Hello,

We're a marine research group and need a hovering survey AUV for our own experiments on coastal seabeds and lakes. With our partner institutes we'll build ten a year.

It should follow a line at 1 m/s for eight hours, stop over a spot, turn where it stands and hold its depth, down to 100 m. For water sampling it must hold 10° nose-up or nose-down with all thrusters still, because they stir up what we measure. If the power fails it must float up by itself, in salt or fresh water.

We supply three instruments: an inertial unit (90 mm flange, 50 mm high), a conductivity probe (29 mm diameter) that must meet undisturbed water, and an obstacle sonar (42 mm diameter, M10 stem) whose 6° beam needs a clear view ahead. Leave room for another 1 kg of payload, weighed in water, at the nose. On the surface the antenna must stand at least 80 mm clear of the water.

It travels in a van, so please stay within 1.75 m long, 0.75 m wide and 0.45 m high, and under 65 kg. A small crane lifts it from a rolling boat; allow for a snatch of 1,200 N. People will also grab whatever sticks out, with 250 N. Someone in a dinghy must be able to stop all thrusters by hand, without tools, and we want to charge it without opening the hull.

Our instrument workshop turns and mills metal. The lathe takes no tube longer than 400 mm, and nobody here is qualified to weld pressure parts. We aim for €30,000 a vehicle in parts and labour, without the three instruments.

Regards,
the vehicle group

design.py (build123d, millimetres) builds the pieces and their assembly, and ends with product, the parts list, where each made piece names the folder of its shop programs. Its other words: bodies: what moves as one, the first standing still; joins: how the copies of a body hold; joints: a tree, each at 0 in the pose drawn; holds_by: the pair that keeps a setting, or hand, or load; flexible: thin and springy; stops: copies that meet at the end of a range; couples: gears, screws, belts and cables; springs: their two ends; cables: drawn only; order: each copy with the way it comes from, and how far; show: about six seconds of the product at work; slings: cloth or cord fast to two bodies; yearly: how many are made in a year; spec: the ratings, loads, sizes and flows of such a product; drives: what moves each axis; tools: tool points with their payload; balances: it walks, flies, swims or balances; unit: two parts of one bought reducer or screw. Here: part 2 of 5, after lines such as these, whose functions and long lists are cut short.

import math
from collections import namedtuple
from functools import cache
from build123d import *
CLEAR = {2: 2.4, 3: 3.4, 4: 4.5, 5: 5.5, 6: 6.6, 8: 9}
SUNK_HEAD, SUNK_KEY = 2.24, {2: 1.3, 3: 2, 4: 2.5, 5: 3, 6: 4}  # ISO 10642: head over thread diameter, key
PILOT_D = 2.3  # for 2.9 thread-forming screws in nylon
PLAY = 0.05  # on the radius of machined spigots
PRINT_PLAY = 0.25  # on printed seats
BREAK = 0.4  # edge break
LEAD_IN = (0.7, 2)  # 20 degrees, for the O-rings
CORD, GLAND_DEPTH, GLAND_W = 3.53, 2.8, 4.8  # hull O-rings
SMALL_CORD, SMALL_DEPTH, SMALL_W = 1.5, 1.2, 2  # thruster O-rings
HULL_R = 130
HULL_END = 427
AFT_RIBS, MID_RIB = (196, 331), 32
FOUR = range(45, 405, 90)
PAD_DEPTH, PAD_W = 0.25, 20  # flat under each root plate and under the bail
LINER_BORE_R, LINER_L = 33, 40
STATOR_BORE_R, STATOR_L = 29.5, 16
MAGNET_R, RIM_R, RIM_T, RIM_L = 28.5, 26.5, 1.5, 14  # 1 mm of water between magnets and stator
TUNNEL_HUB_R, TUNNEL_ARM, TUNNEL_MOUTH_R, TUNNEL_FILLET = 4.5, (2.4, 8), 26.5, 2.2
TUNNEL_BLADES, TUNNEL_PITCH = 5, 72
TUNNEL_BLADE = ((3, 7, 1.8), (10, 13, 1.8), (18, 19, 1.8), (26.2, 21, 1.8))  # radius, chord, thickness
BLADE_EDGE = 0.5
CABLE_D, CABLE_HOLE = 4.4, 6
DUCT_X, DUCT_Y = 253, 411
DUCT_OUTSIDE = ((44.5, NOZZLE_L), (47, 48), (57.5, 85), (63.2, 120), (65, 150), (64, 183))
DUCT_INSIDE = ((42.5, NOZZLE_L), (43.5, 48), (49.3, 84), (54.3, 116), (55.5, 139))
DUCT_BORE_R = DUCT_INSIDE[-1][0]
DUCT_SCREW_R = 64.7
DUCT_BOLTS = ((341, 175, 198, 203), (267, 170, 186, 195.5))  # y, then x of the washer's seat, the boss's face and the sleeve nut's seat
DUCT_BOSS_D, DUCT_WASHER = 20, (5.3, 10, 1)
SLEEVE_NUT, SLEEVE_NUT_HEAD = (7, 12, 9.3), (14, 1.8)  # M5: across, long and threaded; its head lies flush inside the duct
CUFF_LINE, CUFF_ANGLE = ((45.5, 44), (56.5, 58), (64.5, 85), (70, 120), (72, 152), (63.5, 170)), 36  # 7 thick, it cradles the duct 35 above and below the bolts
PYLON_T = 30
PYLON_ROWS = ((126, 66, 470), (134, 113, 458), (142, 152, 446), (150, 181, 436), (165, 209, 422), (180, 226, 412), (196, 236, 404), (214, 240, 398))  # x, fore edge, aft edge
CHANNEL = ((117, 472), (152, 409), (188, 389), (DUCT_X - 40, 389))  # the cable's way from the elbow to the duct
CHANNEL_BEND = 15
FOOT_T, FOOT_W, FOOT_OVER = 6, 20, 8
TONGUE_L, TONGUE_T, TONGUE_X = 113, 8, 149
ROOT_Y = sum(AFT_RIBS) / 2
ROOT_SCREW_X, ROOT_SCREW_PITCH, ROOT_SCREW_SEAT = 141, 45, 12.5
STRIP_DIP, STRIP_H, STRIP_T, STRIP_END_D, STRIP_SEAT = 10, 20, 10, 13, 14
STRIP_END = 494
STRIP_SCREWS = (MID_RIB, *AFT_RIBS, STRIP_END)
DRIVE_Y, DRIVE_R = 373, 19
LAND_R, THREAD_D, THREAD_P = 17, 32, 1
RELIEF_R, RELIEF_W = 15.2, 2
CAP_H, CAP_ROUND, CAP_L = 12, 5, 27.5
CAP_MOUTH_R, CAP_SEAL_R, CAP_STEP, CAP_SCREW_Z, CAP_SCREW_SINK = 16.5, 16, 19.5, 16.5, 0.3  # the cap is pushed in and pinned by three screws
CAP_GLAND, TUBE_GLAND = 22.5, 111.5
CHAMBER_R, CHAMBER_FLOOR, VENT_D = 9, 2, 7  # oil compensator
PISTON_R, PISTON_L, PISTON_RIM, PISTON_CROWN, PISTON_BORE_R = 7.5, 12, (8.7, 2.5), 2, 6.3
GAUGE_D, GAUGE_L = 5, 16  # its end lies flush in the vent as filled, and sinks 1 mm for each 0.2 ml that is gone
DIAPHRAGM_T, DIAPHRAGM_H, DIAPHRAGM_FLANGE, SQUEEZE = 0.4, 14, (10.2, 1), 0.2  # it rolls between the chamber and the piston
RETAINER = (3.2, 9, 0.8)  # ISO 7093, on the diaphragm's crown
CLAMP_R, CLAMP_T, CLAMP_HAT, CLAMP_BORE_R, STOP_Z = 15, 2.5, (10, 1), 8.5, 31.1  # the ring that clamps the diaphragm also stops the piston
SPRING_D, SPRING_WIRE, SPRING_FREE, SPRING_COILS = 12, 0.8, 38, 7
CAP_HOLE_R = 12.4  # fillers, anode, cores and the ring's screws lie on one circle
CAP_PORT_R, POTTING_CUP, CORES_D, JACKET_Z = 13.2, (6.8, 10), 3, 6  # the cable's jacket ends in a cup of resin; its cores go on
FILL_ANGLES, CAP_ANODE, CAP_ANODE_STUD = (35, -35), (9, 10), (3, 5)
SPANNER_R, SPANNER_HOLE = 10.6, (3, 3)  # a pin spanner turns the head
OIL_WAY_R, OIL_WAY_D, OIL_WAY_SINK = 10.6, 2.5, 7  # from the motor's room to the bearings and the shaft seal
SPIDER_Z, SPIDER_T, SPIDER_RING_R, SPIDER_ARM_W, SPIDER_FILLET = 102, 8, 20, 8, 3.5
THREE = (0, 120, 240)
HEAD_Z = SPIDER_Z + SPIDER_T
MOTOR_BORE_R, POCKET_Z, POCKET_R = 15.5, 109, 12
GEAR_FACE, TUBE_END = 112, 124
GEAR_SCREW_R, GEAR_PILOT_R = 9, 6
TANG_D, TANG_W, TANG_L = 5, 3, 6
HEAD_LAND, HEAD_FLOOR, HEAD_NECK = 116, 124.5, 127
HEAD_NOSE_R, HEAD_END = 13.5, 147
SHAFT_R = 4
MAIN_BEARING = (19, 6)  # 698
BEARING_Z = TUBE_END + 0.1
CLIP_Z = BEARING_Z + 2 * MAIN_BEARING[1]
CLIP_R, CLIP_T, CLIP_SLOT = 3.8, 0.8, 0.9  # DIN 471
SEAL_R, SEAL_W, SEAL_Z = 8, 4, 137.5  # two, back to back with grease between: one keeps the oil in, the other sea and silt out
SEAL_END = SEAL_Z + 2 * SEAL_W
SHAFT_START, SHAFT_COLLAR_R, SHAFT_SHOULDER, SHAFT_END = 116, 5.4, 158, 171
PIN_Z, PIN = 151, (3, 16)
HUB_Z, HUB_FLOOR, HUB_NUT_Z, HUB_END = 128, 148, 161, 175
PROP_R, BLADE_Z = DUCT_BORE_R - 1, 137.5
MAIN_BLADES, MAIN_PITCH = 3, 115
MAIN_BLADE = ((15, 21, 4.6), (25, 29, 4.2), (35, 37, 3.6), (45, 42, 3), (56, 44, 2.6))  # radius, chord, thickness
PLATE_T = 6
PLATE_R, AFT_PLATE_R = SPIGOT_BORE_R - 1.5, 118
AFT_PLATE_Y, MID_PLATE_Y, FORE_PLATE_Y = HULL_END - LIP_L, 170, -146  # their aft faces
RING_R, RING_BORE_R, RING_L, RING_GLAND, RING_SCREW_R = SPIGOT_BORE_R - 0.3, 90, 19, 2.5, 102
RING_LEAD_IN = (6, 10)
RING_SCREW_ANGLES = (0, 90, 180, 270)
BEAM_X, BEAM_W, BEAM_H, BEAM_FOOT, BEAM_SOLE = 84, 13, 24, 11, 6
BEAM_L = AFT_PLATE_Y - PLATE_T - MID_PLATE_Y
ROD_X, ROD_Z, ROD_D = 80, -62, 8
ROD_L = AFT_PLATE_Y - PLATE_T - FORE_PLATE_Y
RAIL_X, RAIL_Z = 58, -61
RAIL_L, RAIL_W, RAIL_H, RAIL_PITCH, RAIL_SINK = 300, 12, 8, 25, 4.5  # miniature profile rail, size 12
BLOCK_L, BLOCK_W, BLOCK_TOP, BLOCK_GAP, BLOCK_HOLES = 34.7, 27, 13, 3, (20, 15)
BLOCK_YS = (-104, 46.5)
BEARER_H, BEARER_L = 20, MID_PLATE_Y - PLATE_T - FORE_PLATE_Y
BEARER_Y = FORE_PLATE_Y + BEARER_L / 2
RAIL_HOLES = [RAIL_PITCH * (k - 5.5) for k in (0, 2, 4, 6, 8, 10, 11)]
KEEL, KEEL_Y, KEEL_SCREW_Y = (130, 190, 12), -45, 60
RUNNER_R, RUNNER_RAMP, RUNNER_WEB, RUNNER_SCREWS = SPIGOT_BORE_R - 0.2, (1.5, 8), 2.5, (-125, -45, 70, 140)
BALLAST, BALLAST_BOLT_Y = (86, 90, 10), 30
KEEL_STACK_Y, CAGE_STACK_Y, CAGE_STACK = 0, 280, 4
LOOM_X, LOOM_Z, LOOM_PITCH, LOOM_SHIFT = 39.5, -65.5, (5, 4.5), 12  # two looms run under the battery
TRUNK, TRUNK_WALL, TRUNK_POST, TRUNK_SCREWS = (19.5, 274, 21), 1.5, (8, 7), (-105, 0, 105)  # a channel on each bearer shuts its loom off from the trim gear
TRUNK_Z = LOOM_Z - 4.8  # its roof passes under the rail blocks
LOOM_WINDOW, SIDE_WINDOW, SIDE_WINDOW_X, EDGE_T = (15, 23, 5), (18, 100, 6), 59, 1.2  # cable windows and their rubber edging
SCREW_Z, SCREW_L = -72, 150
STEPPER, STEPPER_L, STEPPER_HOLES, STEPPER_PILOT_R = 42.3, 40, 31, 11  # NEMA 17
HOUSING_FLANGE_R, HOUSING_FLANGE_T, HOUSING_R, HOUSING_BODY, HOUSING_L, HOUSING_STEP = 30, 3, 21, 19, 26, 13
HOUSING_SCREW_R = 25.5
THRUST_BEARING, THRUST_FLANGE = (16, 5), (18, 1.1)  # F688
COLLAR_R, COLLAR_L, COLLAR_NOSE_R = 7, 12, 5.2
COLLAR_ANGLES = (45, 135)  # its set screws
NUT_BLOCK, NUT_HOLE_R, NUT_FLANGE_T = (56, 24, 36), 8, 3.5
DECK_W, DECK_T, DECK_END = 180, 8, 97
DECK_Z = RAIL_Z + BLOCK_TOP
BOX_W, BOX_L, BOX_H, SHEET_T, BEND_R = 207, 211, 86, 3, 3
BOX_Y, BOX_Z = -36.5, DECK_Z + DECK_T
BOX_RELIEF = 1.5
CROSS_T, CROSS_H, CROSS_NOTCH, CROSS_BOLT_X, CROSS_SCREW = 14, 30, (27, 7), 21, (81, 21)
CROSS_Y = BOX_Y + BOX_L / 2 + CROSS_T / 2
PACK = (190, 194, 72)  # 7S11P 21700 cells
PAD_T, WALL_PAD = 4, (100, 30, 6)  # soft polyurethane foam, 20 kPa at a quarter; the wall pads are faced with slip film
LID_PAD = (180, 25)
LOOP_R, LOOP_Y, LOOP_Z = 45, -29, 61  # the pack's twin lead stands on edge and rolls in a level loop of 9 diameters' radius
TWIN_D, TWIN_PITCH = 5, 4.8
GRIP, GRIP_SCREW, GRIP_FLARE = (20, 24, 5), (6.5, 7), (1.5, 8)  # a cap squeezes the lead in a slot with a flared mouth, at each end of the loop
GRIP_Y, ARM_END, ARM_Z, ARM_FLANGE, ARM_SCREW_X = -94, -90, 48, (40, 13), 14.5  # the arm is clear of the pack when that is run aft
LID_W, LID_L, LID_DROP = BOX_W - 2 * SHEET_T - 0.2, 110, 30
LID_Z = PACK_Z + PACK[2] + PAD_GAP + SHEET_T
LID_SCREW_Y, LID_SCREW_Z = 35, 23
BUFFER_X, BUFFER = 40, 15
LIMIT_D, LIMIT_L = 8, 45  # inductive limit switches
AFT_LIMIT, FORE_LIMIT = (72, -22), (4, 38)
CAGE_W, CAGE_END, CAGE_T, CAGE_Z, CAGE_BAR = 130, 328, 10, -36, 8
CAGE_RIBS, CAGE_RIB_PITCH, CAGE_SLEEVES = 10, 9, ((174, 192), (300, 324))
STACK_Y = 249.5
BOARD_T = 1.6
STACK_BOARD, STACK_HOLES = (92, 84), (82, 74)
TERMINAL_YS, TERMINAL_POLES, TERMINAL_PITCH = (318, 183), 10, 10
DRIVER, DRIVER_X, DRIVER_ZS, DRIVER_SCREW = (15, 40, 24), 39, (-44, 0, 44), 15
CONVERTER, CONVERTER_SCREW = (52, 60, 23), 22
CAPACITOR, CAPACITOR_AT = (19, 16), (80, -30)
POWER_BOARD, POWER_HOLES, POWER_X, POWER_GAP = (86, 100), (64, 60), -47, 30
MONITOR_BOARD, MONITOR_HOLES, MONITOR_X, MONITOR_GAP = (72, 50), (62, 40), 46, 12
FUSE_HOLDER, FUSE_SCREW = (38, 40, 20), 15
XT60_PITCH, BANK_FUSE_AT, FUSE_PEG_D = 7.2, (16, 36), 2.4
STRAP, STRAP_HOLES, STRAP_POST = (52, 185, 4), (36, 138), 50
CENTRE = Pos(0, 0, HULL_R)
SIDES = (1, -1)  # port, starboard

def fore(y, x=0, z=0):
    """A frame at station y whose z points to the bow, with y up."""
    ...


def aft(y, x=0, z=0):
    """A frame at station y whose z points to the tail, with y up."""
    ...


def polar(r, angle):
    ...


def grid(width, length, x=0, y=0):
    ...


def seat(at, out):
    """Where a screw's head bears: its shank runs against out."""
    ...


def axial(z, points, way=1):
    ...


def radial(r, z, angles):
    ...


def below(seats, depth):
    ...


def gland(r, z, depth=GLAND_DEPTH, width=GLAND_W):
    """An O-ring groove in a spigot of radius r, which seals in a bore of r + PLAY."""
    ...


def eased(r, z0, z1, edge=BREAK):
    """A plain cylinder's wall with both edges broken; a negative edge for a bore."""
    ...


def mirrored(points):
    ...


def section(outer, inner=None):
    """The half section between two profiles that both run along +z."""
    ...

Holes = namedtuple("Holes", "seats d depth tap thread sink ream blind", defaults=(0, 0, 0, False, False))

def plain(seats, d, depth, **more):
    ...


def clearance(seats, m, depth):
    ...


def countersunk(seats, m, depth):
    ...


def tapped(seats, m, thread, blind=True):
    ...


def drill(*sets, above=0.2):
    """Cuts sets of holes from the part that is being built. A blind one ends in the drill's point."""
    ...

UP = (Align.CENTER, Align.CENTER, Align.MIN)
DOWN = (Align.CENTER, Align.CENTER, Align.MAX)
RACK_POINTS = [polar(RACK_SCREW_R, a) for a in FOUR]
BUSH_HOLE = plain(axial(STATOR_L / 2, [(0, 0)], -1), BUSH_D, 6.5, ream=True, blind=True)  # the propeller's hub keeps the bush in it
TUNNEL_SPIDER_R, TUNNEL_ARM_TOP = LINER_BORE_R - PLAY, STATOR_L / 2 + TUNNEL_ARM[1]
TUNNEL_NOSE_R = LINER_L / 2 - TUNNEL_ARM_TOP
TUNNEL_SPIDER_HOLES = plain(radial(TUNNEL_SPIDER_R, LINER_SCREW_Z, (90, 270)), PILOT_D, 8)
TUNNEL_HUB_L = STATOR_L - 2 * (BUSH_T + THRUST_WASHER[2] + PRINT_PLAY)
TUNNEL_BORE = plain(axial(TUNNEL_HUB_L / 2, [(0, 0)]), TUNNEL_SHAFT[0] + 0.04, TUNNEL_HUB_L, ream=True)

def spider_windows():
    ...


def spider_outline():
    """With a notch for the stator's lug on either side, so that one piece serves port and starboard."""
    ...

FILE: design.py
def make_tunnel_spider():
    """One above and one below the rotor: they clamp the stator, and the liner's bore centres all three."""
    z0, z1 = STATOR_L / 2, LINER_L / 2
    with BuildPart() as spider:
        revolve(section(eased(TUNNEL_SPIDER_R, z0, z1)), Axis.Z)
        revolve(section([(TUNNEL_MOUTH_R, TUNNEL_ARM_TOP), (TUNNEL_MOUTH_R, z1)]), Axis.Z, mode=Mode.SUBTRACT)
        revolve(section([(TUNNEL_NOSE_R, TUNNEL_ARM_TOP), (0, z1, -TUNNEL_NOSE_R)]), Axis.Z)
        extrude(spider_windows(), amount=z1, mode=Mode.SUBTRACT)
        extrude(spider_outline(), amount=z1, mode=Mode.INTERSECT)
        drill(BUSH_HOLE, TUNNEL_SPIDER_HOLES)
    return spider.part


def blade(rows, pitch):
    """A right-handed blade along x, lofted through sections that work alike in both directions."""
    with BuildPart() as foil:
        for r, chord, thick in rows:
            end = chord / 2 - BLADE_EDGE
            with BuildSketch(Plane((r, 0, 0), (0, 2 * math.pi * r, pitch), (1, 0, 0))):
                with BuildLine():
                    for s in SIDES:
                        ThreePointArc((-s * end, s * BLADE_EDGE), (0, s * thick / 2), (s * end, s * BLADE_EDGE))
                        ThreePointArc((s * end, s * BLADE_EDGE), (s * chord / 2, 0), (s * end, -s * BLADE_EDGE))
                make_face()
        loft()
    return foil.part


@cache
def make_right_tunnel_propeller():
    """Its magnet ring is bonded on in a jig that centres it on the reamed bore."""
    with BuildPart() as propeller:
        with PolarLocations(0, TUNNEL_BLADES):
            add(blade(TUNNEL_BLADE, TUNNEL_PITCH))
        Cylinder(RIM_R - 0.4, RIM_L, mode=Mode.INTERSECT)
        revolve(section(eased(RIM_R, -RIM_L / 2, RIM_L / 2), [(RIM_R - RIM_T, -RIM_L / 2), (RIM_R - RIM_T, RIM_L / 2)]), Axis.Z)
        Cylinder(TUNNEL_HUB_R, TUNNEL_HUB_L)
        drill(TUNNEL_BORE)
    return propeller.part


def make_left_tunnel_propeller():
    with BuildPart() as propeller:
        add(make_right_tunnel_propeller())
        mirror(about=Plane.XZ, mode=Mode.REPLACE)
    return propeller.part


# ================================================================ pylons and ducts
PAD_X = HULL_R - PAD_DEPTH
FOOT_L = AFT_RIBS[1] - AFT_RIBS[0] + 2 * FOOT_OVER
TONGUE_H = TONGUE_X - PAD_X
FOOT_SEATS = axial(FOOT_T, [(y - ROOT_Y, 0) for y in AFT_RIBS])
TONGUE_HOLES = tapped([seat((k * ROOT_SCREW_PITCH, TONGUE_T / 2, ROOT_SCREW_X - PAD_X), (0, 1, 0)) for k in (-1, 0, 1)], 5, TONGUE_T, blind=False)
ROOT_SEATS = [Pos(ROOT_SCREW_X, ROOT_Y + k * ROOT_SCREW_PITCH, ROOT_SCREW_SEAT) for k in (-1, 0, 1)]


def make_root_plate():
    """A T bracket: its foot is screwed to two ribs, and the pylon slides onto its tongue."""
    with BuildPart() as plate:
        with BuildSketch():
            RectangleRounded(FOOT_L, FOOT_W, 3)
        extrude(amount=FOOT_T)
        with BuildSketch():
            RectangleRounded(TONGUE_L, TONGUE_T, 1)
        extrude(amount=TONGUE_H)
        chamfer(plate.edges().group_by(Axis.Z)[-1], BREAK)
        drill(countersunk(FOOT_SEATS, 5, FOOT_T), TONGUE_HOLES)
    return plate.part


STRIP_SEATS = axial(STRIP_SEAT, [(y - MID_RIB, 0) for y in STRIP_SCREWS])
STRIP_SINK_D, STRIP_FILLET = 7.6, 5
STRIP_HOLES = [clearance(STRIP_SEATS, 4, STRIP_SEAT), plain(below(STRIP_SEATS, STRIP_SEAT - STRIP_H), STRIP_SINK_D, STRIP_H - STRIP_SEAT)]


def make_root_strip():
    """A rail under the pylon's root: it ties the fairing and two hull sections together."""
    length = STRIP_END - MID_RIB
    with BuildPart() as strip:
        with BuildSketch() as outline:
            Rectangle(length, STRIP_T, align=(Align.MIN, Align.CENTER))
            with Locations((0, 0), (length, 0)):
                Circle(STRIP_END_D / 2)
            fillet(outline.vertices().filter_by(lambda v: abs(abs(v.Y) - STRIP_T / 2) < 0.01), STRIP_FILLET)
        extrude(amount=STRIP_H)
        drill(*STRIP_HOLES)
    return strip.part


DUCT_SEATS = radial(DUCT_SCREW_R, DUCT_Y - DRIVE_Y + SPIDER_Z + SPIDER_T / 2, THREE)
DUCT_BOSSES = [radial(DUCT_X - x, DUCT_Y - y, (180,))[0] for y, _, x, _ in DUCT_BOLTS]
DUCT_NUT_SEATS = [seat((x - DUCT_X, 0, DUCT_Y - y), (1, 0, 0)) for y, _, _, x in DUCT_BOLTS]


@cache
def duct_body():
    lip, end = DUCT_OUTSIDE[-1]
    with BuildPart() as body:
        with BuildSketch(Plane.XZ):
            with BuildLine():
                Polyline((DUCT_BORE_R, end), (0, end), (0, 0), (DUCT_OUTSIDE[0][0], 0), DUCT_OUTSIDE[0])
                Spline(*DUCT_OUTSIDE, tangents=[(0, 1), (-0.05, 1)])
                ThreePointArc((lip, end), ((lip + DUCT_BORE_R) / 2, end + 4), (DUCT_BORE_R, end))
            make_face()
        revolve(axis=Axis.Z)
    return body.part


def make_duct():
    """Built along z from its nozzle; x points outboard."""
    end = DUCT_OUTSIDE[-1][1]
    with BuildPart() as duct:
        add(duct_body())
        with Locations(*DUCT_BOSSES):  # these locate it in the pylon
            Cylinder(DUCT_BOSS_D / 2, 7, align=DOWN)
        with BuildSketch(Plane.XZ):
            with BuildLine():
                Polyline(DUCT_INSIDE[-1], (DUCT_BORE_R, end), (0, end), (0, 0), (DUCT_INSIDE[0][0], 0), DUCT_INSIDE[0])
                Spline(*DUCT_INSIDE, tangents=[(0, 1), (0, 1)])
            make_face()
        revolve(axis=Axis.Z, mode=Mode.SUBTRACT)
        drill(countersunk(DUCT_SEATS, 4, 11), plain(radial(DUCT_OUTSIDE[0][0], DUCT_Y - CHANNEL[-1][1], (180,)), CABLE_HOLE, 4), above=3)
        drill(plain(DUCT_NUT_SEATS, SLEEVE_NUT[0] + PRINT_PLAY, SLEEVE_NUT[1]), plain(below(DUCT_NUT_SEATS, -8), SLEEVE_NUT_HEAD[0] + 2 * PRINT_PLAY, 8))
    return duct.part


PYLON_BOLT_SEATS = [seat((x, y, 0), (-1, 0, 0)) for y, x, _, _ in DUCT_BOLTS]


def cuff():
    """The pylon's cradle on the duct's inboard side, ramped at both ends; built like the duct."""
    first, *back, last = CUFF_LINE
    with BuildPart() as cradle:
        with BuildSketch(Plane.XZ.rotated((0, 0, 180 - CUFF_ANGLE))):
            with BuildLine():
                Spline(*back)
                Polyline(back[-1], last, (DRIVE_R, last[1]), (DRIVE_R, first[1]), first, back[0])
            make_face()
        revolve(axis=Axis.Z, revolution_arc=2 * CUFF_ANGLE)
    return cradle.part


def channel():
    """The cable's way along a pylon."""
    with BuildPart() as way:
        with BuildLine() as path:
            FilletPolyline(*CHANNEL, radius=CHANNEL_BEND)
        with BuildSketch(Plane(path.wire() @ 0, z_dir=path.wire() % 0)):
            Circle(CABLE_HOLE / 2)
        sweep()
    return way.part


@cache
def make_port_pylon():
    """Built about the hull's middle; its sections are ellipses."""
    with BuildPart() as pylon:
        for x, y0, y1 in PYLON_ROWS:
            with BuildSketch(Plane.YZ.offset(x)):
                with Locations(((y0 + y1) / 2, 0)):
                    Ellipse((y1 - y0) / 2, PYLON_T / 2)
        loft()
        Cylinder(HULL_R + PRINT_PLAY, 4 * HULL_END, rotation=(90, 0, 0), mode=Mode.SUBTRACT)
        with Locations(CENTRE.inverse() * fore(DUCT_Y, DUCT_X)):
            add(cuff())
            add(duct_body(), mode=Mode.SUBTRACT)
        with Locations((PAD_X, ROOT_Y, 0)):
            Box(2 * (FOOT_T + PRINT_PLAY), FOOT_L + 1, FOOT_W + 2 * PRINT_PLAY, mode=Mode.SUBTRACT)
            Box(2 * (TONGUE_H + 0.5), TONGUE_L + 2 * PRINT_PLAY, TONGUE_T + 2 * PRINT_PLAY, mode=Mode.SUBTRACT)
        add(channel(), mode=Mode.SUBTRACT)
        drill(clearance(PYLON_BOLT_SEATS, 5, 30), plain(below(PYLON_BOLT_SEATS, -50), DUCT_WASHER[1] + 2 * PRINT_PLAY, 50),
              plain([seat((x, y, 0), (-1, 0, 0)) for y, _, x, _ in DUCT_BOLTS], DUCT_BOSS_D + 2 * PRINT_PLAY, 10),
              plain([seat((x - SLEEVE_NUT[1] - 1, y, 0), (-1, 0, 0)) for y, _, _, x in DUCT_BOLTS], SLEEVE_NUT[0] + 2 * PRINT_PLAY, SLEEVE_NUT[1]), above=0)
        drill(countersunk(ROOT_SEATS, 5, PYLON_T), above=3)
    return pylon.part


def make_starboard_pylon():
    with BuildPart() as pylon:
        add(make_port_pylon())
        mirror(about=Plane.YZ, mode=Mode.REPLACE)
    return pylon.part


# ================================================================ main drives: oil-filled
PLUG_LAND_R, THREAD_R = LAND_R - PLAY, THREAD_D / 2
CAP_OUTER = [(DRIVE_R - CAP_ROUND, 0), (DRIVE_R, CAP_ROUND, -CAP_ROUND), (DRIVE_R, CAP_H - BREAK), (DRIVE_R - BREAK, CAP_H), (CAP_MOUTH_R - PLAY, CAP_H), (CAP_MOUTH_R - PLAY, CAP_STEP - 0.5),
             (CAP_SEAL_R - PLAY, CAP_STEP), *gland(CAP_SEAL_R - PLAY, CAP_GLAND, SMALL_DEPTH, SMALL_W), (CAP_SEAL_R - PLAY, CAP_L - 0.7), (CAP_SEAL_R - PLAY - 0.7, CAP_L)]
CAP_INNER = [(VENT_D / 2, 0), (VENT_D / 2, CHAMBER_FLOOR), (CHAMBER_R, CHAMBER_FLOOR), (CHAMBER_R, CAP_L - 0.25), (CHAMBER_R + 0.25, CAP_L)]
FILL_POINTS, CORES_POINTS, CLAMP_POINTS = ([polar(CAP_HOLE_R, a) for a in angles] for angles in (FILL_ANGLES, (180,), THREE))
FILL_SEATS = axial(0, FILL_POINTS, -1)
CAP_ANODE_SEATS = axial(0, [(0, s * CAP_HOLE_R) for s in SIDES], -1)
CAP_SCREW_SEATS = radial(DRIVE_R - CAP_SCREW_SINK, CAP_SCREW_Z, THREE)
POTTING_SEATS = axial(0, [(-CAP_PORT_R, 0)], -1)
POTTING_HOLES = [plain(POTTING_SEATS, *POTTING_CUP), plain(axial(0, CORES_POINTS, -1), CORES_D, CAP_L)]
CAP_HOLES = [Holes(FILL_SEATS, 2.5, CAP_L, tap=3, thread=9, sink=SUNK_HEAD * 3),  # oil goes in at one, air out at the other
             tapped(CAP_ANODE_SEATS, CAP_ANODE_STUD[0], CAP_ANODE_STUD[1] + 0.8),  # the upper takes the anode; both take screws to draw the cap
             tapped(radial(CAP_MOUTH_R - PLAY, CAP_SCREW_Z, THREE), 3, 4.6), tapped(axial(CAP_L, CLAMP_POINTS), 2, 4.2)]
SPANNER_POINTS = [(0, s * SPANNER_R) for s in SIDES]


def make_drive_cap():
    """It goes in without turning, so the cable can be potted in it beforehand; the motor's leads fold into the room behind it."""
    with BuildPart() as cap:
        revolve(section(CAP_OUTER, CAP_INNER), Axis.Z)
        drill(*POTTING_HOLES, plain(FILL_SEATS, 2.5, CAP_L), CAP_HOLES[0]._replace(d=3, tap=0, depth=CAP_HOLES[0].thread), *CAP_HOLES[1:])
    return cap.part


def make_cable_potting():
    """Resin, poured round the cable's jacket and its bared cores"""
    d, depth = POTTING_CUP
    with BuildPart() as resin:
        revolve(section([(d / 2 - 0.02, 1), (d / 2 - 0.02, depth)], [(CABLE_D / 2, 1), (CABLE_D / 2, JACKET_Z), (0, JACKET_Z), (0, depth)]), Axis.Z)
        with Locations((CAP_PORT_R - CAP_HOLE_R, 0, 0)):
            Cylinder(CORES_D / 2, depth, align=UP, mode=Mode.SUBTRACT)
    return resin.part


TUBE_MALE = (HEAD_LAND + RELIEF_W - 0.5, TUBE_END)
DRIVE_TUBE_OUTER = [*eased(DRIVE_R, CAP_H, SPIDER_Z), (PLUG_LAND_R, SPIDER_Z), *gland(PLUG_LAND_R, TUBE_GLAND, SMALL_DEPTH, SMALL_W), (PLUG_LAND_R, HEAD_LAND - 0.5),
                    (RELIEF_R, HEAD_LAND - 0.5), (RELIEF_R, TUBE_MALE[0]), (THREAD_R, TUBE_MALE[0]), (THREAD_R, TUBE_END - 0.7), (THREAD_R - 0.7, TUBE_END)]
DRIVE_TUBE_INNER = [(CAP_MOUTH_R + BREAK, CAP_H), (CAP_MOUTH_R, CAP_H + 1), (CAP_MOUTH_R, CAP_STEP), (CAP_SEAL_R, CAP_STEP + 1.5), (CAP_SEAL_R, CAP_L + 0.5), (MOTOR_BORE_R, CAP_L + 1.5),
                    (MOTOR_BORE_R, POCKET_Z), (POCKET_R, POCKET_Z), (POCKET_R, GEAR_FACE), (GEAR_PILOT_R, GEAR_FACE), (GEAR_PILOT_R, TUBE_END)]
GEAR_POINTS = [polar(GEAR_SCREW_R, a) for a in THREE]
GEAR_SEATS = axial(TUBE_END, GEAR_POINTS)
DRIVE_TUBE_HOLES = [countersunk(GEAR_SEATS, 2, TUBE_END - GEAR_FACE),
                    plain(axial(TUBE_END, [polar(OIL_WAY_R, a + 60) for a in THREE]), OIL_WAY_D, TUBE_END - GEAR_FACE, sink=OIL_WAY_SINK),
                    plain(below(CAP_SCREW_SEATS, -CAP_SCREW_SINK), CLEAR[3], DRIVE_R - CAP_MOUTH_R + 0.3, sink=SUNK_HEAD * 3 + 2 * CAP_SCREW_SINK)]


def make_drive_tube():
    with BuildPart() as tube:
        revolve(section(DRIVE_TUBE_OUTER, DRIVE_TUBE_INNER), Axis.Z)
        drill(*DRIVE_TUBE_HOLES)
    return tube.part


HEAD_FEMALE = (HEAD_LAND, HEAD_FLOOR - RELIEF_W)
DRIVE_HEAD_OUTER = [*eased(DRIVE_R, HEAD_Z, HEAD_NECK), (HEAD_NOSE_R, HEAD_NECK), (HEAD_NOSE_R, HEAD_END - 1), (HEAD_NOSE_R - 1, HEAD_END)]
DRIVE_HEAD_INNER = [(LAND_R + BREAK, HEAD_Z), (LAND_R, HEAD_Z + 1), (LAND_R, HEAD_LAND), (THREAD_R, HEAD_LAND), (THREAD_R, HEAD_FEMALE[1]), (THREAD_R + 0.2, HEAD_FEMALE[1]),
                    (THREAD_R + 0.2, HEAD_FLOOR), (MAIN_BEARING[0] / 2 + BREAK, HEAD_FLOOR), (MAIN_BEARING[0] / 2, HEAD_FLOOR + BREAK), (MAIN_BEARING[0] / 2, CLIP_Z),
                    (SEAL_R + 0.3, CLIP_Z), (SEAL_R, CLIP_Z + 1), (SEAL_R, SEAL_END), (SHAFT_R + 1, SEAL_END), (SHAFT_R + 1, HEAD_END)]
DRIVE_HEAD_HOLES = plain(axial(HEAD_END, SPANNER_POINTS), *SPANNER_HOLE, blind=True)


def make_drive_head():
    """Screws onto the tube, clamps the spider and traps both bearings."""
    with BuildPart() as head:
        revolve(section(DRIVE_HEAD_OUTER, DRIVE_HEAD_INNER), Axis.Z)
        drill(DRIVE_HEAD_HOLES)
    return head.part


SPIDER_TIP_R = DUCT_BORE_R - 0.1
SPIDER_HOLES = tapped(radial(SPIDER_TIP_R, SPIDER_T / 2, THREE), 4, 8.2)


def make_drive_spider():
    with BuildPart() as spider:
        with BuildSketch() as outline:
            Circle(SPIDER_RING_R)
            with PolarLocations(DUCT_BORE_R / 2 + 1, 3):
                Rectangle(DUCT_BORE_R, SPIDER_ARM_W)
            Circle(SPIDER_TIP_R, mode=Mode.INTERSECT)
            fillet(outline.vertices().filter_by(lambda v: abs(math.hypot(v.X, v.Y) - SPIDER_RING_R) < 0.01), SPIDER_FILLET)
            Circle(LAND_R, mode=Mode.SUBTRACT)
        extrude(amount=SPIDER_T)
        drill(SPIDER_HOLES)
    return spider.part


SHAFT_MALE = (SHAFT_SHOULDER + RELIEF_W, SHAFT_END)
SHAFT_OUTER = [(SHAFT_COLLAR_R - BREAK, SHAFT_START), (SHAFT_COLLAR_R, SHAFT_START + BREAK), (SHAFT_COLLAR_R, BEARING_Z), (SHAFT_R, BEARING_Z), (SHAFT_R, CLIP_Z), (CLIP_R, CLIP_Z),
               (CLIP_R, CLIP_Z + CLIP_SLOT), (SHAFT_R, CLIP_Z + CLIP_SLOT), (SHAFT_R, SHAFT_SHOULDER - LEAD_IN[1]), (SHAFT_R - LEAD_IN[0], SHAFT_SHOULDER), (2.3, SHAFT_SHOULDER),
               (2.3, SHAFT_MALE[0]), (3, SHAFT_MALE[0]), (3, SHAFT_END - 0.7), (2.3, SHAFT_END)]
SLOT_W = TANG_W + 0.1
PIN_HOLE = plain(radial(SHAFT_R, PIN_Z, (0,)), PIN[0], 2 * SHAFT_R, ream=True)


def make_propeller_shaft():
    """The gearbox's tang turns it by the slot, so no thrust reaches the gears. The seals' track is plunge-ground, without lead, and polished"""
    with BuildPart() as shaft:
        revolve(section(SHAFT_OUTER), Axis.Z)
        with Locations((0, 0, SHAFT_START)):
            Box(4 * SHAFT_COLLAR_R, SLOT_W, TANG_L, align=UP, mode=Mode.SUBTRACT)
        drill(PIN_HOLE)
    return shaft.part


CROWN_Z = GAUGE_L + PISTON_CROWN  # as filled
PISTON_Z, RETAINER_Z = CROWN_Z - PISTON_L, CROWN_Z + (1 - SQUEEZE) * DIAPHRAGM_T
PISTON_OUTER = [*eased(PISTON_RIM[0], 0, PISTON_RIM[1]), (PISTON_R, PISTON_RIM[1]), (PISTON_R, PISTON_L - BREAK), (PISTON_R - BREAK, PISTON_L, -BREAK)]
PISTON_INNER = [(PISTON_BORE_R + BREAK, 0), (PISTON_BORE_R, BREAK), (PISTON_BORE_R, PISTON_L - PISTON_CROWN), (RETAINER[0] / 2, PISTON_L - PISTON_CROWN), (RETAINER[0] / 2, PISTON_L)]
PISTON_STROKE = (CHAMBER_FLOOR - PISTON_Z, round(STOP_Z - RETAINER_Z - RETAINER[2], 2))


def make_compensator_piston():
    """The sea and the spring press it on the 17 ml of oil through a diaphragm that rolls and doesn't rub: 4.4 to 10 N on 214 mm2 keep the oil 0.2 to 0.5 bar above the sea.

    An M3 screw and a washer on the gauge rod hold it back while the drive is filled; it then has 2.6 ml to give and room for 0.9 ml more.
    """
    with BuildPart() as piston:
        revolve(section(PISTON_OUTER, PISTON_INNER), Axis.Z)
    return piston.part


def make_compensator_spring():
    with BuildPart() as spring:
        Cylinder(SPRING_D / 2, GAUGE_L - CHAMBER_FLOOR, align=UP)
        Hole(SPRING_D / 2 - SPRING_WIRE)
    return spring.part


CLAMP_SEAT_R, CLAMP_SEAT_Z, CLAMP_TOP = DIAPHRAGM_FLANGE[0] + 0.1, CAP_L + (1 - SQUEEZE) * DIAPHRAGM_FLANGE[1], STOP_Z + CLAMP_HAT[1]
CLAMP_OUTER = [*eased(CLAMP_R, CAP_L, CAP_L + CLAMP_T, 0.3), (CLAMP_HAT[0], CAP_L + CLAMP_T), (CLAMP_HAT[0], CLAMP_TOP - BREAK), (CLAMP_HAT[0] - BREAK, CLAMP_TOP)]
CLAMP_INNER = [(CLAMP_SEAT_R, CAP_L), (CLAMP_SEAT_R, CLAMP_SEAT_Z), (CLAMP_BORE_R, CLAMP_SEAT_Z), (CLAMP_BORE_R, STOP_Z), (VENT_D / 2, STOP_Z), (VENT_D / 2, CLAMP_TOP)]
CLAMP_SCREW_SEATS = axial(CAP_L + CLAMP_T, CLAMP_POINTS)
CLAMP_HOLES = [clearance(CLAMP_SCREW_SEATS, 2, CLAMP_T), plain(axial(CAP_L + CLAMP_T, FILL_POINTS), 2.5, CLAMP_T), plain(axial(CAP_L + CLAMP_T, CORES_POINTS), CORES_D, CLAMP_T, sink=CORES_D + 0.6)]


def make_diaphragm_clamp():
    """Squeezes the diaphragm's flange on the cap"""
    with BuildPart() as clamp:
        revolve(section(CLAMP_OUTER, CLAMP_INNER), Axis.Z)
        drill(*CLAMP_HOLES)
    return clamp.part


HUB_OUTER = [(DRIVE_R, HUB_Z), (DRIVE_R, HUB_FLOOR), (10.5, HUB_END, -48)]
HUB_INNER = [(HEAD_NOSE_R + 0.8, HUB_Z), (HEAD_NOSE_R + 0.8, HUB_FLOOR), (SHAFT_R + 0.1, HUB_FLOOR), (SHAFT_R + 0.1, SHAFT_SHOULDER + 0.5), (CLEAR[6] / 2, SHAFT_SHOULDER + 0.5),
             (CLEAR[6] / 2, HUB_NUT_Z), (8, HUB_NUT_Z), (8, HUB_END)]


@cache
def make_right_propeller():
    with BuildPart() as propeller:
        with Locations((0, 0, BLADE_Z)):
            with PolarLocations(0, MAIN_BLADES):
                add(blade(MAIN_BLADE, MAIN_PITCH))
            Cylinder(PROP_R, 40, mode=Mode.INTERSECT)
        revolve(section(HUB_OUTER, HUB_INNER), Axis.Z)
        with Locations((0, 0, PIN_Z + PIN[0] / 2)):  # the nut draws this slot's floor onto the cross pin
            Box(PIN[1] + 2 * PRINT_PLAY, PIN[0] + PRINT_PLAY, 6, align=DOWN, mode=Mode.SUBTRACT)
    return propeller.part


def make_left_propeller():
    with BuildPart() as propeller:
        add(make_right_propeller())
        mirror(about=Plane.XZ, mode=Mode.REPLACE)
    return propeller.part

# ================================================================ chassis (plates: x across, y up, z toward the bow)
BEAM_POINTS = [(s * (BEAM_X + BEAM_W / 2), z) for s in SIDES for z in (BEAM_H / 4, -BEAM_H / 4)]
ROD_POINTS = [(s * ROD_X, ROD_Z) for s in SIDES]
BEARER_POINTS = [(s * RAIL_X, RAIL_Z - k * BEARER_H / 4) for s in SIDES for k in (1, 3)]
DRIVER_POINTS = [(s * DRIVER_X, z) for s in SIDES for z in DRIVER_ZS]
CAPACITOR_POINTS = [(s * CAPACITOR_AT[0], CAPACITOR_AT[1]) for s in SIDES]
MODULE_POINTS = [(x, z + k * DRIVER_SCREW) for x, z in DRIVER_POINTS for k in SIDES] + [(0, k * CONVERTER_SCREW) for k in SIDES] + CAPACITOR_POINTS
STEPPER_POINTS = grid(STEPPER_HOLES, STEPPER_HOLES)
HOUSING_POINTS = [polar(HOUSING_SCREW_R, a + 45) for a in FOUR]
CAGE_POINTS = [(s * (CAGE_W - CAGE_BAR) / 2, CAGE_Z - CAGE_T / 2) for s in SIDES]
BUFFER_POINTS = [(s * BUFFER_X, DECK_Z + DECK_T / 2) for s in SIDES]
RING_POINTS = [polar(RING_SCREW_R, a) for a in RING_SCREW_ANGLES]
POWER_POINTS, MONITOR_POINTS = grid(*POWER_HOLES, POWER_X), grid(*MONITOR_HOLES, MONITOR_X)
FUSE_POINTS = [(POWER_X, k * FUSE_SCREW) for k in SIDES]
SIDE_WINDOWS, MID_WINDOWS = [(s * SIDE_WINDOW_X, 0) for s in SIDES], [(s * LOOM_X, LOOM_Z) for s in SIDES]
FORE_WINDOWS = [*MID_WINDOWS, (-LOOP_R, LOOP_Z)]
ARM_POINTS = [(s * ARM_SCREW_X - LOOP_R, ARM_Z + 5) for s in SIDES]


def on_screw(points):
    return [(x, y + SCREW_Z) for x, y in points]


def limit_hole(point):
    return Holes(axial(PLATE_T, [point]), LIMIT_D - 1, PLATE_T, tap=LIMIT_D, thread=PLATE_T)  # M8 x 1


AFT_PLATE_HOLES = [clearance(axial(PLATE_T, BEAM_POINTS + RACK_POINTS), 4, PLATE_T), clearance(axial(PLATE_T, ROD_POINTS), 5, PLATE_T), clearance(axial(PLATE_T, MODULE_POINTS), 3, PLATE_T)]
MID_PLATE_HOLES = [
    clearance(axial(PLATE_T, BEAM_POINTS + BEARER_POINTS), 4, PLATE_T), plain(axial(PLATE_T, ROD_POINTS), ROD_D + 0.1, PLATE_T), plain(axial(PLATE_T, CAGE_POINTS), 3.2, PLATE_T),
    countersunk(axial(PLATE_T, on_screw(STEPPER_POINTS)), 3, PLATE_T), tapped(axial(PLATE_T, on_screw(HOUSING_POINTS)), 3, PLATE_T, blind=False),
    tapped(axial(PLATE_T, BUFFER_POINTS), 4, PLATE_T, blind=False), limit_hole(AFT_LIMIT), plain(axial(PLATE_T, [(0, SCREW_Z)]), 2 * STEPPER_PILOT_R + 0.1, PLATE_T, ream=True)]
FORE_PLATE_HOLES = [
    countersunk(axial(PLATE_T, BEARER_POINTS), 4, PLATE_T), countersunk(axial(PLATE_T, ROD_POINTS), 5, PLATE_T),
    tapped(axial(PLATE_T, RING_POINTS), 4, PLATE_T, blind=False), tapped(axial(PLATE_T, POWER_POINTS + MONITOR_POINTS + FUSE_POINTS), 3, PLATE_T, blind=False), limit_hole(FORE_LIMIT),
    plain(axial(PLATE_T, ARM_POINTS), 3.2, PLATE_T)]


def make_aft_plate():
    with BuildPart() as plate:
        with BuildSketch():
            Circle(AFT_PLATE_R)
            with Locations(*SIDE_WINDOWS):
                RectangleRounded(*SIDE_WINDOW, mode=Mode.SUBTRACT)
            with Locations((0, 68), (0, -68)):  # to reach the dome's fittings
                RectangleRounded(50, 56, 8, mode=Mode.SUBTRACT)
            with Locations(*DRIVER_POINTS, (0, 0)):  # each module's plug
                SlotOverall(18, 11, rotation=90, mode=Mode.SUBTRACT)
        extrude(amount=PLATE_T)
        drill(*AFT_PLATE_HOLES)
    return plate.part


def make_mid_plate():
    with BuildPart() as plate:
        with BuildSketch():
            Circle(PLATE_R)
            with Locations((0, 38)):  # takes weight off the top
                RectangleRounded(124, 96, 14, mode=Mode.SUBTRACT)
            with Locations(*MID_WINDOWS):
                RectangleRounded(*LOOM_WINDOW, mode=Mode.SUBTRACT)
        extrude(amount=PLATE_T)
        drill(*MID_PLATE_HOLES)
    return plate.part


def make_fore_plate():
    with BuildPart() as plate:
        with BuildSketch():
            Circle(PLATE_R)
            with Locations(*FORE_WINDOWS):
                RectangleRounded(*LOOM_WINDOW, mode=Mode.SUBTRACT)
        extrude(amount=PLATE_T)
        drill(*FORE_PLATE_HOLES)
    return plate.part


RING_OUTER = [*eased(RING_R, 0, RING_L)[:2], *gland(RING_R, RING_GLAND, GLAND_DEPTH - 0.25), (RING_R, RING_L - RING_LEAD_IN[1]), (RING_R - RING_LEAD_IN[0], RING_L)]
RING_INNER = eased(RING_BORE_R, 0, RING_L, -BREAK)
RING_SEATS = axial(RING_L, RING_POINTS)
RING_HOLES = countersunk(RING_SEATS, 4, RING_L)


def make_inner_ring():
    """A plastic nose that leads the chassis into the hull; its O-ring steadies it in the mid hull."""
    with BuildPart() as ring:
        revolve(section(RING_OUTER, RING_INNER), Axis.Z)
        drill(RING_HOLES)
    return ring.part


BEAM_HOLES = tapped([seat((BEAM_W / 2, way * BEAM_L / 2, BEAM_H / 2 + z), (0, way, 0)) for way in SIDES for _, z in BEAM_POINTS[:2]], 4, 11.2)


def make_rack_beam():
    end, wide = BEAM_L / 2, BEAM_W + BEAM_FOOT
    half = [(0, end), (wide, end), (wide, end - BEAM_SOLE), (BEAM_W, end - BEAM_SOLE - BEAM_FOOT)]
    with BuildPart() as beam:
        with BuildSketch() as outline:
            Polygon(*reversed(half + mirrored(half)), align=None)
            fillet(outline.vertices().filter_by(lambda v: abs(v.X - BEAM_W) < 0.01), 8)
        extrude(amount=BEAM_H)
        drill(BEAM_HOLES)
    return beam.part


ROD_HOLES = tapped([*axial(0, [(0, 0)], -1), *axial(ROD_L, [(0, 0)])], 5, 11.5)


def make_tie_rod():
    with BuildPart() as rod:
        Cylinder(ROD_D / 2, ROD_L, align=UP)
        drill(ROD_HOLES)
    return rod.part


TRUNK_SEATS = [seat((RAIL_W / 2, y, TRUNK_Z - RAIL_Z), (1, 0, 0)) for y in TRUNK_SCREWS]
BEARER_HOLES = [
    clearance(TRUNK_SEATS, 3, RAIL_W),
    tapped([seat((0, way * BEARER_L / 2, z - RAIL_Z), (0, way, 0)) for way in SIDES for _, z in BEARER_POINTS[:2]], 4, 11.2),
    tapped(axial(0, [(0, y) for y in RAIL_HOLES]), 3, 7.4),
    tapped(axial(-BEARER_H, [(0, KEEL_Y - BEARER_Y + way * KEEL_SCREW_Y) for way in SIDES], -1), 4, 9.2),
    tapped(axial(-BEARER_H, [(0, y - BEARER_Y) for y in RUNNER_SCREWS[2:]], -1), 3, 8.3)]


def make_rail_bearer():
    with BuildPart() as bearer:
        Box(RAIL_W, BEARER_L, BEARER_H, align=DOWN)
        drill(*BEARER_HOLES)
    return bearer.part


TRUNK_INSERTS = [seat((0, y, 0), (1, 0, 0)) for y in TRUNK_SCREWS]


def make_loom_trunk():
    """Its open side, at x = 0, is shut by the bearer; it is laid over the finished loom"""
    wide, length, high = TRUNK
    with BuildPart() as trunk:
        with BuildSketch(Plane.XZ):
            RectangleRounded(2 * wide, high, 1 + TRUNK_WALL)
            RectangleRounded(2 * (wide - TRUNK_WALL), high - 2 * TRUNK_WALL, 1, mode=Mode.SUBTRACT)
            Rectangle(wide, high, align=(Align.MAX, Align.CENTER), mode=Mode.INTERSECT)
        extrude(amount=length / 2, both=True)
        with Locations(*TRUNK_INSERTS):
            Box(high, *TRUNK_POST, align=DOWN)
        drill(plain(TRUNK_INSERTS, 4, TRUNK_POST[1]))
    return trunk.part


BALLAST_POINTS = [(0, way * BALLAST_BOLT_Y) for way in SIDES]
KEEL_SEATS = axial(0, grid(2 * RAIL_X, 2 * KEEL_SCREW_Y), -1)
KEEL_HOLES = [countersunk(KEEL_SEATS, 4, KEEL[2]), countersunk(axial(KEEL[2], [(x, y + KEEL_STACK_Y - KEEL_Y) for x, y in BALLAST_POINTS]), 6, KEEL[2]),
              tapped(axial(0, [(s * RAIL_X, y - KEEL_Y) for s in SIDES for y in RUNNER_SCREWS[:2]], -1), 3, 8.3)]
KEEL_Z = RAIL_Z - BEARER_H - KEEL[2]
RUNNER_SEATS = [seat((RAIL_X, y, KEEL_Z - RUNNER_WEB + KEEL[2] * (y > KEEL_Y + KEEL[1] / 2)), (0, 0, -1)) for y in RUNNER_SCREWS]
BALLAST_HOLES = clearance(axial(BALLAST[2], BALLAST_POINTS), 6, BALLAST[2])


def make_keel_plate():
    """Ties the two bearers together, and keeps the weight low"""
    with BuildPart() as keel:
        with BuildSketch():
            RectangleRounded(*KEEL[:2], 6)
        extrude(amount=KEEL[2])
        drill(*KEEL_HOLES)
    return keel.part


@cache
def make_port_runner():
    """The chassis slides on two of these, so no steel touches the hull's seal faces. Built about the hull's middle"""
    (rise, run), y0, y1 = RUNNER_RAMP, FORE_PLATE_Y + 0.5, FORE_PLATE_Y + BEARER_L - 0.5
    with BuildPart() as runner:
        with Locations((RAIL_X, BEARER_Y, RAIL_Z - BEARER_H)):
            Box(RAIL_W, y1 - y0, 2 * KEEL[2], align=DOWN)
        with Locations(CENTRE.inverse() * aft(0)):
            add(make_round((RUNNER_R - rise, y0), (RUNNER_R, y0 + run), (RUNNER_R, y1 - run), (RUNNER_R - rise, y1)), mode=Mode.INTERSECT)
        with Locations((0, KEEL_Y, KEEL_Z)):
            Box(2 * KEEL[0], KEEL[1] + 4 * PRINT_PLAY, KEEL[2], align=UP, mode=Mode.SUBTRACT)
        drill(countersunk(RUNNER_SEATS, 3, RUNNER_WEB), above=2 * KEEL[2])
    return runner.part


def make_starboard_runner():
    with BuildPart() as runner:
        add(make_port_runner())
        mirror(about=Plane.YZ, mode=Mode.REPLACE)
    return runner.part


def make_ballast_plate():
    """Fixed ballast, which keeps the weight low"""
    with BuildPart() as plate:
        with BuildSketch():
            RectangleRounded(*BALLAST[:2], 6)
        extrude(amount=BALLAST[2])
        drill(BALLAST_HOLES)
    return plate.part


STACK_POINTS = grid(*STACK_HOLES, 0, STACK_Y)
TERMINAL_POINTS = [(s * TERMINAL_PITCH * (TERMINAL_POLES / 2 - 1), y) for y in TERMINAL_YS for s in SIDES]
CAGE_BOLT_SEATS = axial(CAGE_Z, [(x, y + CAGE_STACK_Y) for x, y in BALLAST_POINTS])


def make_card_cage():
    """Rides on the tie rods; the looms are laced to its side bars, between the ribs. Built about the hull's middle."""
    length = CAGE_END - MID_PLATE_Y
    with BuildPart() as cage:
        with BuildSketch(Plane.XY.offset(CAGE_Z)):
            with Locations((0, MID_PLATE_Y + length / 2)):
                Rectangle(CAGE_W, length)
            with Locations((0, STACK_Y)):
                with GridLocations(CAGE_W - 2 * CAGE_BAR - 11, 1, 2, 1):
                    RectangleRounded(11, STACK_BOARD[1], 2, mode=Mode.SUBTRACT)
                with GridLocations(54, 1, 2, 1):
                    RectangleRounded(26, 60, 4, mode=Mode.SUBTRACT)
                with GridLocations(CAGE_W / 2 + ROD_X - 3, CAGE_RIB_PITCH, 2, CAGE_RIBS):
                    Rectangle(ROD_X - CAGE_W / 2, 3.5)
        extrude(amount=-CAGE_T)
        for y0, y1 in CAGE_SLEEVES:
            with BuildSketch(Plane.XZ.offset(-y1)):
                with Locations((ROD_X, ROD_Z)):
                    Circle(ROD_D / 2 + 3)
                Polygon((CAGE_W / 2, CAGE_Z), (CAGE_W / 2, CAGE_Z - CAGE_T), (ROD_X - 5, ROD_Z), (ROD_X + 5, ROD_Z), (ROD_X - 6, CAGE_Z), align=None)
                with Locations((ROD_X, ROD_Z)):
                    Circle(ROD_D / 2 + PRINT_PLAY, mode=Mode.SUBTRACT)
                mirror(about=Plane.YZ)
            extrude(amount=y1 - y0)
        drill(plain(axial(CAGE_Z, STACK_POINTS), 4, CAGE_T), plain(axial(CAGE_Z, TERMINAL_POINTS), PILOT_D, CAGE_T), countersunk(CAGE_BOLT_SEATS, 6, CAGE_T),
              plain([seat((x, MID_PLATE_Y, z), (0, -1, 0)) for x, z in CAGE_POINTS], PILOT_D, 12))
    return cage.part


# ================================================================ trim drive and battery
HOUSING_OUTER = [(STEPPER_PILOT_R - BREAK, -3.5), (STEPPER_PILOT_R, BREAK - 3.5), (STEPPER_PILOT_R, 0), *eased(HOUSING_FLANGE_R, 0, HOUSING_FLANGE_T),
                 (HOUSING_R, HOUSING_FLANGE_T), (HOUSING_R, HOUSING_BODY), (STEPPER_PILOT_R, HOUSING_L)]
HOUSING_INNER = [(THRUST_FLANGE[0] / 2 + 0.5, -3.5), (THRUST_FLANGE[0] / 2 + 0.5, HOUSING_STEP), *eased(THRUST_BEARING[0] / 2, HOUSING_STEP, HOUSING_L, -0.3)]
HOUSING_SEATS = axial(HOUSING_FLANGE_T, HOUSING_POINTS)
HOUSING_HOLES = clearance(HOUSING_SEATS, 3, HOUSING_FLANGE_T)


def make_screw_housing():
    with BuildPart() as housing:
        revolve(section(HOUSING_OUTER, HOUSING_INNER), Axis.Z)
        drill(HOUSING_HOLES)
    return housing.part


COLLAR_OUTER = [(COLLAR_NOSE_R, 0), (COLLAR_R, COLLAR_R - COLLAR_NOSE_R), (COLLAR_R, COLLAR_L - BREAK), (COLLAR_R - BREAK, COLLAR_L)]
COLLAR_INNER = [(SHAFT_R + 0.02, 0), (SHAFT_R + 0.02, COLLAR_L)]
COLLAR_SEATS = radial(COLLAR_R, COLLAR_L / 2, COLLAR_ANGLES)
COLLAR_HOLES = tapped(COLLAR_SEATS, 3, COLLAR_R - SHAFT_R + 0.5, blind=False)


def make_thrust_collar():
    with BuildPart() as collar:
        revolve(section(COLLAR_OUTER, COLLAR_INNER), Axis.Z)
        drill(COLLAR_HOLES)
    return collar.part


NUT_POINTS = [polar(NUT_HOLE_R, a) for a in FOUR]
NUT_BORE_D, NUT_ROOM_D = 10.4, 2 * COLLAR_R + 3
NUT_BLOCK_TOP = DECK_Z - SCREW_Z
NUT_BLOCK_HOLES = [tapped(axial(NUT_BLOCK[1], NUT_POINTS), 3, 7.4), tapped([seat((s * CROSS_BOLT_X, NUT_BLOCK_TOP, CROSS_T / 2), (0, 1, 0)) for s in SIDES], 4, 13.2)]


def make_nut_block():
    """Hangs under the deck, about the screw's axis; the collar runs into its recess"""
    with BuildPart() as block:
        with BuildSketch():
            with Locations((0, NUT_BLOCK_TOP - NUT_BLOCK[2] / 2)):
                RectangleRounded(NUT_BLOCK[0], NUT_BLOCK[2], 2)
        extrude(amount=NUT_BLOCK[1])
        drill(plain(axial(0, [(0, 0)], -1), NUT_ROOM_D, NUT_BLOCK[1] / 2), plain(axial(0, [(0, 0)], -1), NUT_BORE_D, NUT_BLOCK[1]), *NUT_BLOCK_HOLES)
    return block.part


BLOCK_POINTS = [p for s in SIDES for y in BLOCK_YS for p in grid(*BLOCK_HOLES, s * RAIL_X, y - BOX_Y)]
DECK_HOLES = [clearance(axial(DECK_T, BLOCK_POINTS), 3, DECK_T), clearance(axial(DECK_T, [(s * CROSS_BOLT_X, CROSS_Y - BOX_Y) for s in SIDES]), 4, DECK_T)]


def make_carriage_deck():
    """A clear insulating plate between the box and the rail blocks, built about the box's middle."""
    length = DECK_END - BOX_Y + BOX_L / 2
    with BuildPart() as deck:
        with BuildSketch():
            with Locations((0, (length - BOX_L) / 2)):
                RectangleRounded(DECK_W, length, 2)
        extrude(amount=DECK_T)
        drill(*DECK_HOLES)
    return deck.part


CROSS_BOLT_SEATS = axial(CROSS_H, [(s * CROSS_BOLT_X, 0) for s in SIDES])
CROSS_SCREW_SEATS = [seat((s * CROSS_SCREW[0], CROSS_T / 2, CROSS_SCREW[1]), (0, 1, 0)) for s in SIDES]
CROSS_HOLES = [countersunk(CROSS_BOLT_SEATS, 4, CROSS_H), countersunk(CROSS_SCREW_SEATS, 3, CROSS_T)]


def make_crosspiece():
    """Takes the screw's thrust from the nut block into the box's end wall."""
    with BuildPart() as cross:
        with BuildSketch() as outline:
            RectangleRounded(DECK_W, CROSS_T, 1)
            with Locations((0, CROSS_T / 2)):
                RectangleRounded(CROSS_NOTCH[0], 2 * CROSS_NOTCH[1], 5.2, mode=Mode.SUBTRACT)
        extrude(amount=CROSS_H)
        drill(*CROSS_HOLES)
    return cross.part


BEND_OUT = BEND_R + SHEET_T
LID_SEATS = [seat((s * BOX_W / 2, y, LID_SCREW_Z - BOX_Z), (s, 0, 0)) for s in SIDES for y in (LID_SCREW_Y, -LID_SCREW_Y)]
BOX_HOLES = [clearance(axial(SHEET_T, BLOCK_POINTS), 3, SHEET_T), clearance(LID_SEATS, 3, SHEET_T),
             tapped([seat((s * CROSS_SCREW[0], BOX_L / 2, CROSS_SCREW[1]), (0, 1, 0)) for s in SIDES], 3, SHEET_T, blind=False)]
END_WALL_W = BOX_W - 2 * SHEET_T - 1
LID_HOLES = tapped([seat((s * LID_W / 2, y, LID_Z - LID_SCREW_Z), (s, 0, 0)) for s in SIDES for y in (LID_SCREW_Y, -LID_SCREW_Y)], 3, SHEET_T, blind=False)
GRIP_POINTS = [(s * GRIP_SCREW[0], GRIP_SCREW[1]) for s in SIDES]
LID_GRIP_HOLES = tapped(axial(0, [(LOOP_R + x, BOX_Y - GRIP_Y - y) for x, y in GRIP_POINTS], -1), 3, SHEET_T, blind=False)


def folded(plane, width, height):
    """The section of a sheet that is folded to a U."""
    with BuildSketch(plane) as u:
        with Locations((0, height)):
            RectangleRounded(width, 2 * height, BEND_OUT)
            RectangleRounded(width - 2 * SHEET_T, 2 * (height - SHEET_T), BEND_R, mode=Mode.SUBTRACT)
        Rectangle(width, 2 * height, mode=Mode.INTERSECT)
    return u.sketch


def make_battery_box():
    foot = BEND_OUT + BOX_RELIEF
    with BuildPart() as box:
        extrude(folded(Plane.XZ, BOX_W, BOX_H), amount=BOX_L / 2 - BEND_OUT, both=True)
        extrude(folded(Plane.YZ, BOX_L, BOX_H), amount=BOX_W / 2 - BEND_OUT, both=True)
        with Locations((0, 0, foot)):  # above their reliefs the walls widen to close the corners
            with GridLocations(BOX_W - SHEET_T, 1, 2, 1):
                Box(SHEET_T, BOX_L, BOX_H - foot, align=UP)
            with GridLocations(1, BOX_L - SHEET_T, 1, 2):
                Box(END_WALL_W, SHEET_T, BOX_H - foot, align=UP)
        drill(*BOX_HOLES)
    return box.part


def make_battery_lid():
    """Built on its back; it presses the pack down through a pad."""
    with BuildPart() as lid:
        extrude(folded(Plane.XZ, LID_W, LID_DROP), amount=LID_L / 2, both=True)
        drill(LID_HOLES, LID_GRIP_HOLES)
    return lid.part


GRIP_TOP, GRIP_FLOOR = LOOP_Z + TWIN_PITCH, LOOP_Z - TWIN_PITCH
ARM_GRIP_Y = ARM_END - GRIP[1] / 2


def lead_slot(length):
    """The lead's way through a grip, up to a flared mouth at y = 0."""
    half, (flare, run) = TWIN_D / 2, GRIP_FLARE
    with BuildSketch(Plane.XY.offset(GRIP_FLOOR)) as slot:
        with BuildLine():
            Polyline((half + flare, 0), (0, 0), (0, -length), (half, -length), (half, -run))
            TangentArc((half, -run), (half + flare, 0), tangent=(0, 1))
        make_face()
        mirror(about=Plane.YZ)
    return slot.sketch


def make_lead_saddle():
    """Stands on the lid, so that the plug and the lead up to it travel as one; its mouth is at y = 0"""
    with BuildPart() as saddle:
        with Locations((0, -GRIP[1] / 2, GRIP_TOP)):
            Box(*GRIP[:2], GRIP_TOP - LID_Z, align=DOWN)
        fillet(saddle.edges().filter_by(Axis.Z), 2)
        extrude(lead_slot(GRIP[1]), amount=2 * TWIN_PITCH, dir=(0, 0, 1), mode=Mode.SUBTRACT)
        drill(clearance(axial(GRIP_TOP, [(x, y - GRIP[1] / 2) for x, y in GRIP_POINTS]), 3, GRIP_TOP - LID_Z))
    return saddle.part


def make_lead_arm():
    """Carries the lead from the fore plate's window out over the box, and keeps the loop's pull from fuse and board; its mouth is at y = 0"""
    length, height = ARM_END - FORE_PLATE_Y, GRIP_TOP - ARM_Z
    with BuildPart() as arm:
        with Locations((0, -length, GRIP_TOP)):
            Box(GRIP[0], length, height, align=(Align.CENTER, Align.MIN, Align.MAX))
            Box(*ARM_FLANGE, height, align=(Align.CENTER, Align.MIN, Align.MAX))
        fillet(arm.edges().filter_by(Axis.Z).group_by(Axis.Y)[1:], 2)
        with Locations((0, -length, GRIP_TOP)):  # room for the window's edging
            Box(LOOM_WINDOW[0] + 2 * EDGE_T + 1, 2 * (EDGE_T + PRINT_PLAY), height, align=DOWN, mode=Mode.SUBTRACT)
        extrude(lead_slot(length), amount=2 * TWIN_PITCH, dir=(0, 0, 1), mode=Mode.SUBTRACT)
        drill(plain(axial(GRIP_TOP, [(x, y - GRIP[1] / 2) for x, y in GRIP_POINTS]), PILOT_D, 13), plain([seat((x + LOOP_R, -length, z), (0, -1, 0)) for x, z in ARM_POINTS], PILOT_D, ARM_FLANGE[1]))
    return arm.part


def make_lead_cap():
    with BuildPart() as cap:
        with BuildSketch():
            with Locations((0, GRIP_SCREW[1] - 2)):
                RectangleRounded(GRIP[0], GRIP[1] - 2 * (GRIP_SCREW[1] - 2), 2)
        extrude(amount=GRIP[2])
        drill(clearance(axial(GRIP[2], GRIP_POINTS), 3, GRIP[2]))
    return cap.part


def make_floor_pad():
    with BuildPart() as foam:
        with BuildSketch():
            RectangleRounded(*PACK[:2], 4)
            with Locations(*[(s * RAIL_X, y - BOX_Y) for s in SIDES for y in BLOCK_YS]):  # room for the screw heads
                RectangleRounded(BLOCK_HOLES[0] + 7, BLOCK_HOLES[1] + 7, 3, mode=Mode.SUBTRACT)
        extrude(amount=PAD_T)
    return foam.part


def make_lid_pad():
    with BuildPart() as foam:
        with BuildSketch():
            RectangleRounded(*LID_PAD, 4)
        extrude(amount=PAD_T)
    return foam.part


def make_wall_pad():
    with BuildPart() as foam:
        with BuildSketch():
            RectangleRounded(*WALL_PAD[:2], 4)
        extrude(amount=WALL_PAD[2])
    return foam.part


# ================================================================ boards
def board(size, holes):
    with BuildPart() as laminate:
        with BuildSketch():
            Rectangle(*size)
            with GridLocations(*holes, 2, 2):
                Circle(1.6, mode=Mode.SUBTRACT)
        extrude(amount=BOARD_T)
    return laminate.part


def make_control_board():
    return board(STACK_BOARD, STACK_HOLES)


def make_power_board():
    with BuildPart() as laminate:
        add(board(POWER_BOARD, POWER_HOLES))
        with Locations(*[(s * BANK_FUSE_AT[0], BANK_FUSE_AT[1]) for s in SIDES]):  # for the pegs of the banks' fuse holders
            Hole(FUSE_PEG_D / 2)
    return laminate.part


def make_monitor_board():
    return board(MONITOR_BOARD, MONITOR_HOLES)


# ================================================================ instrument mounts
STRAP_POINTS = grid(*STRAP_HOLES)
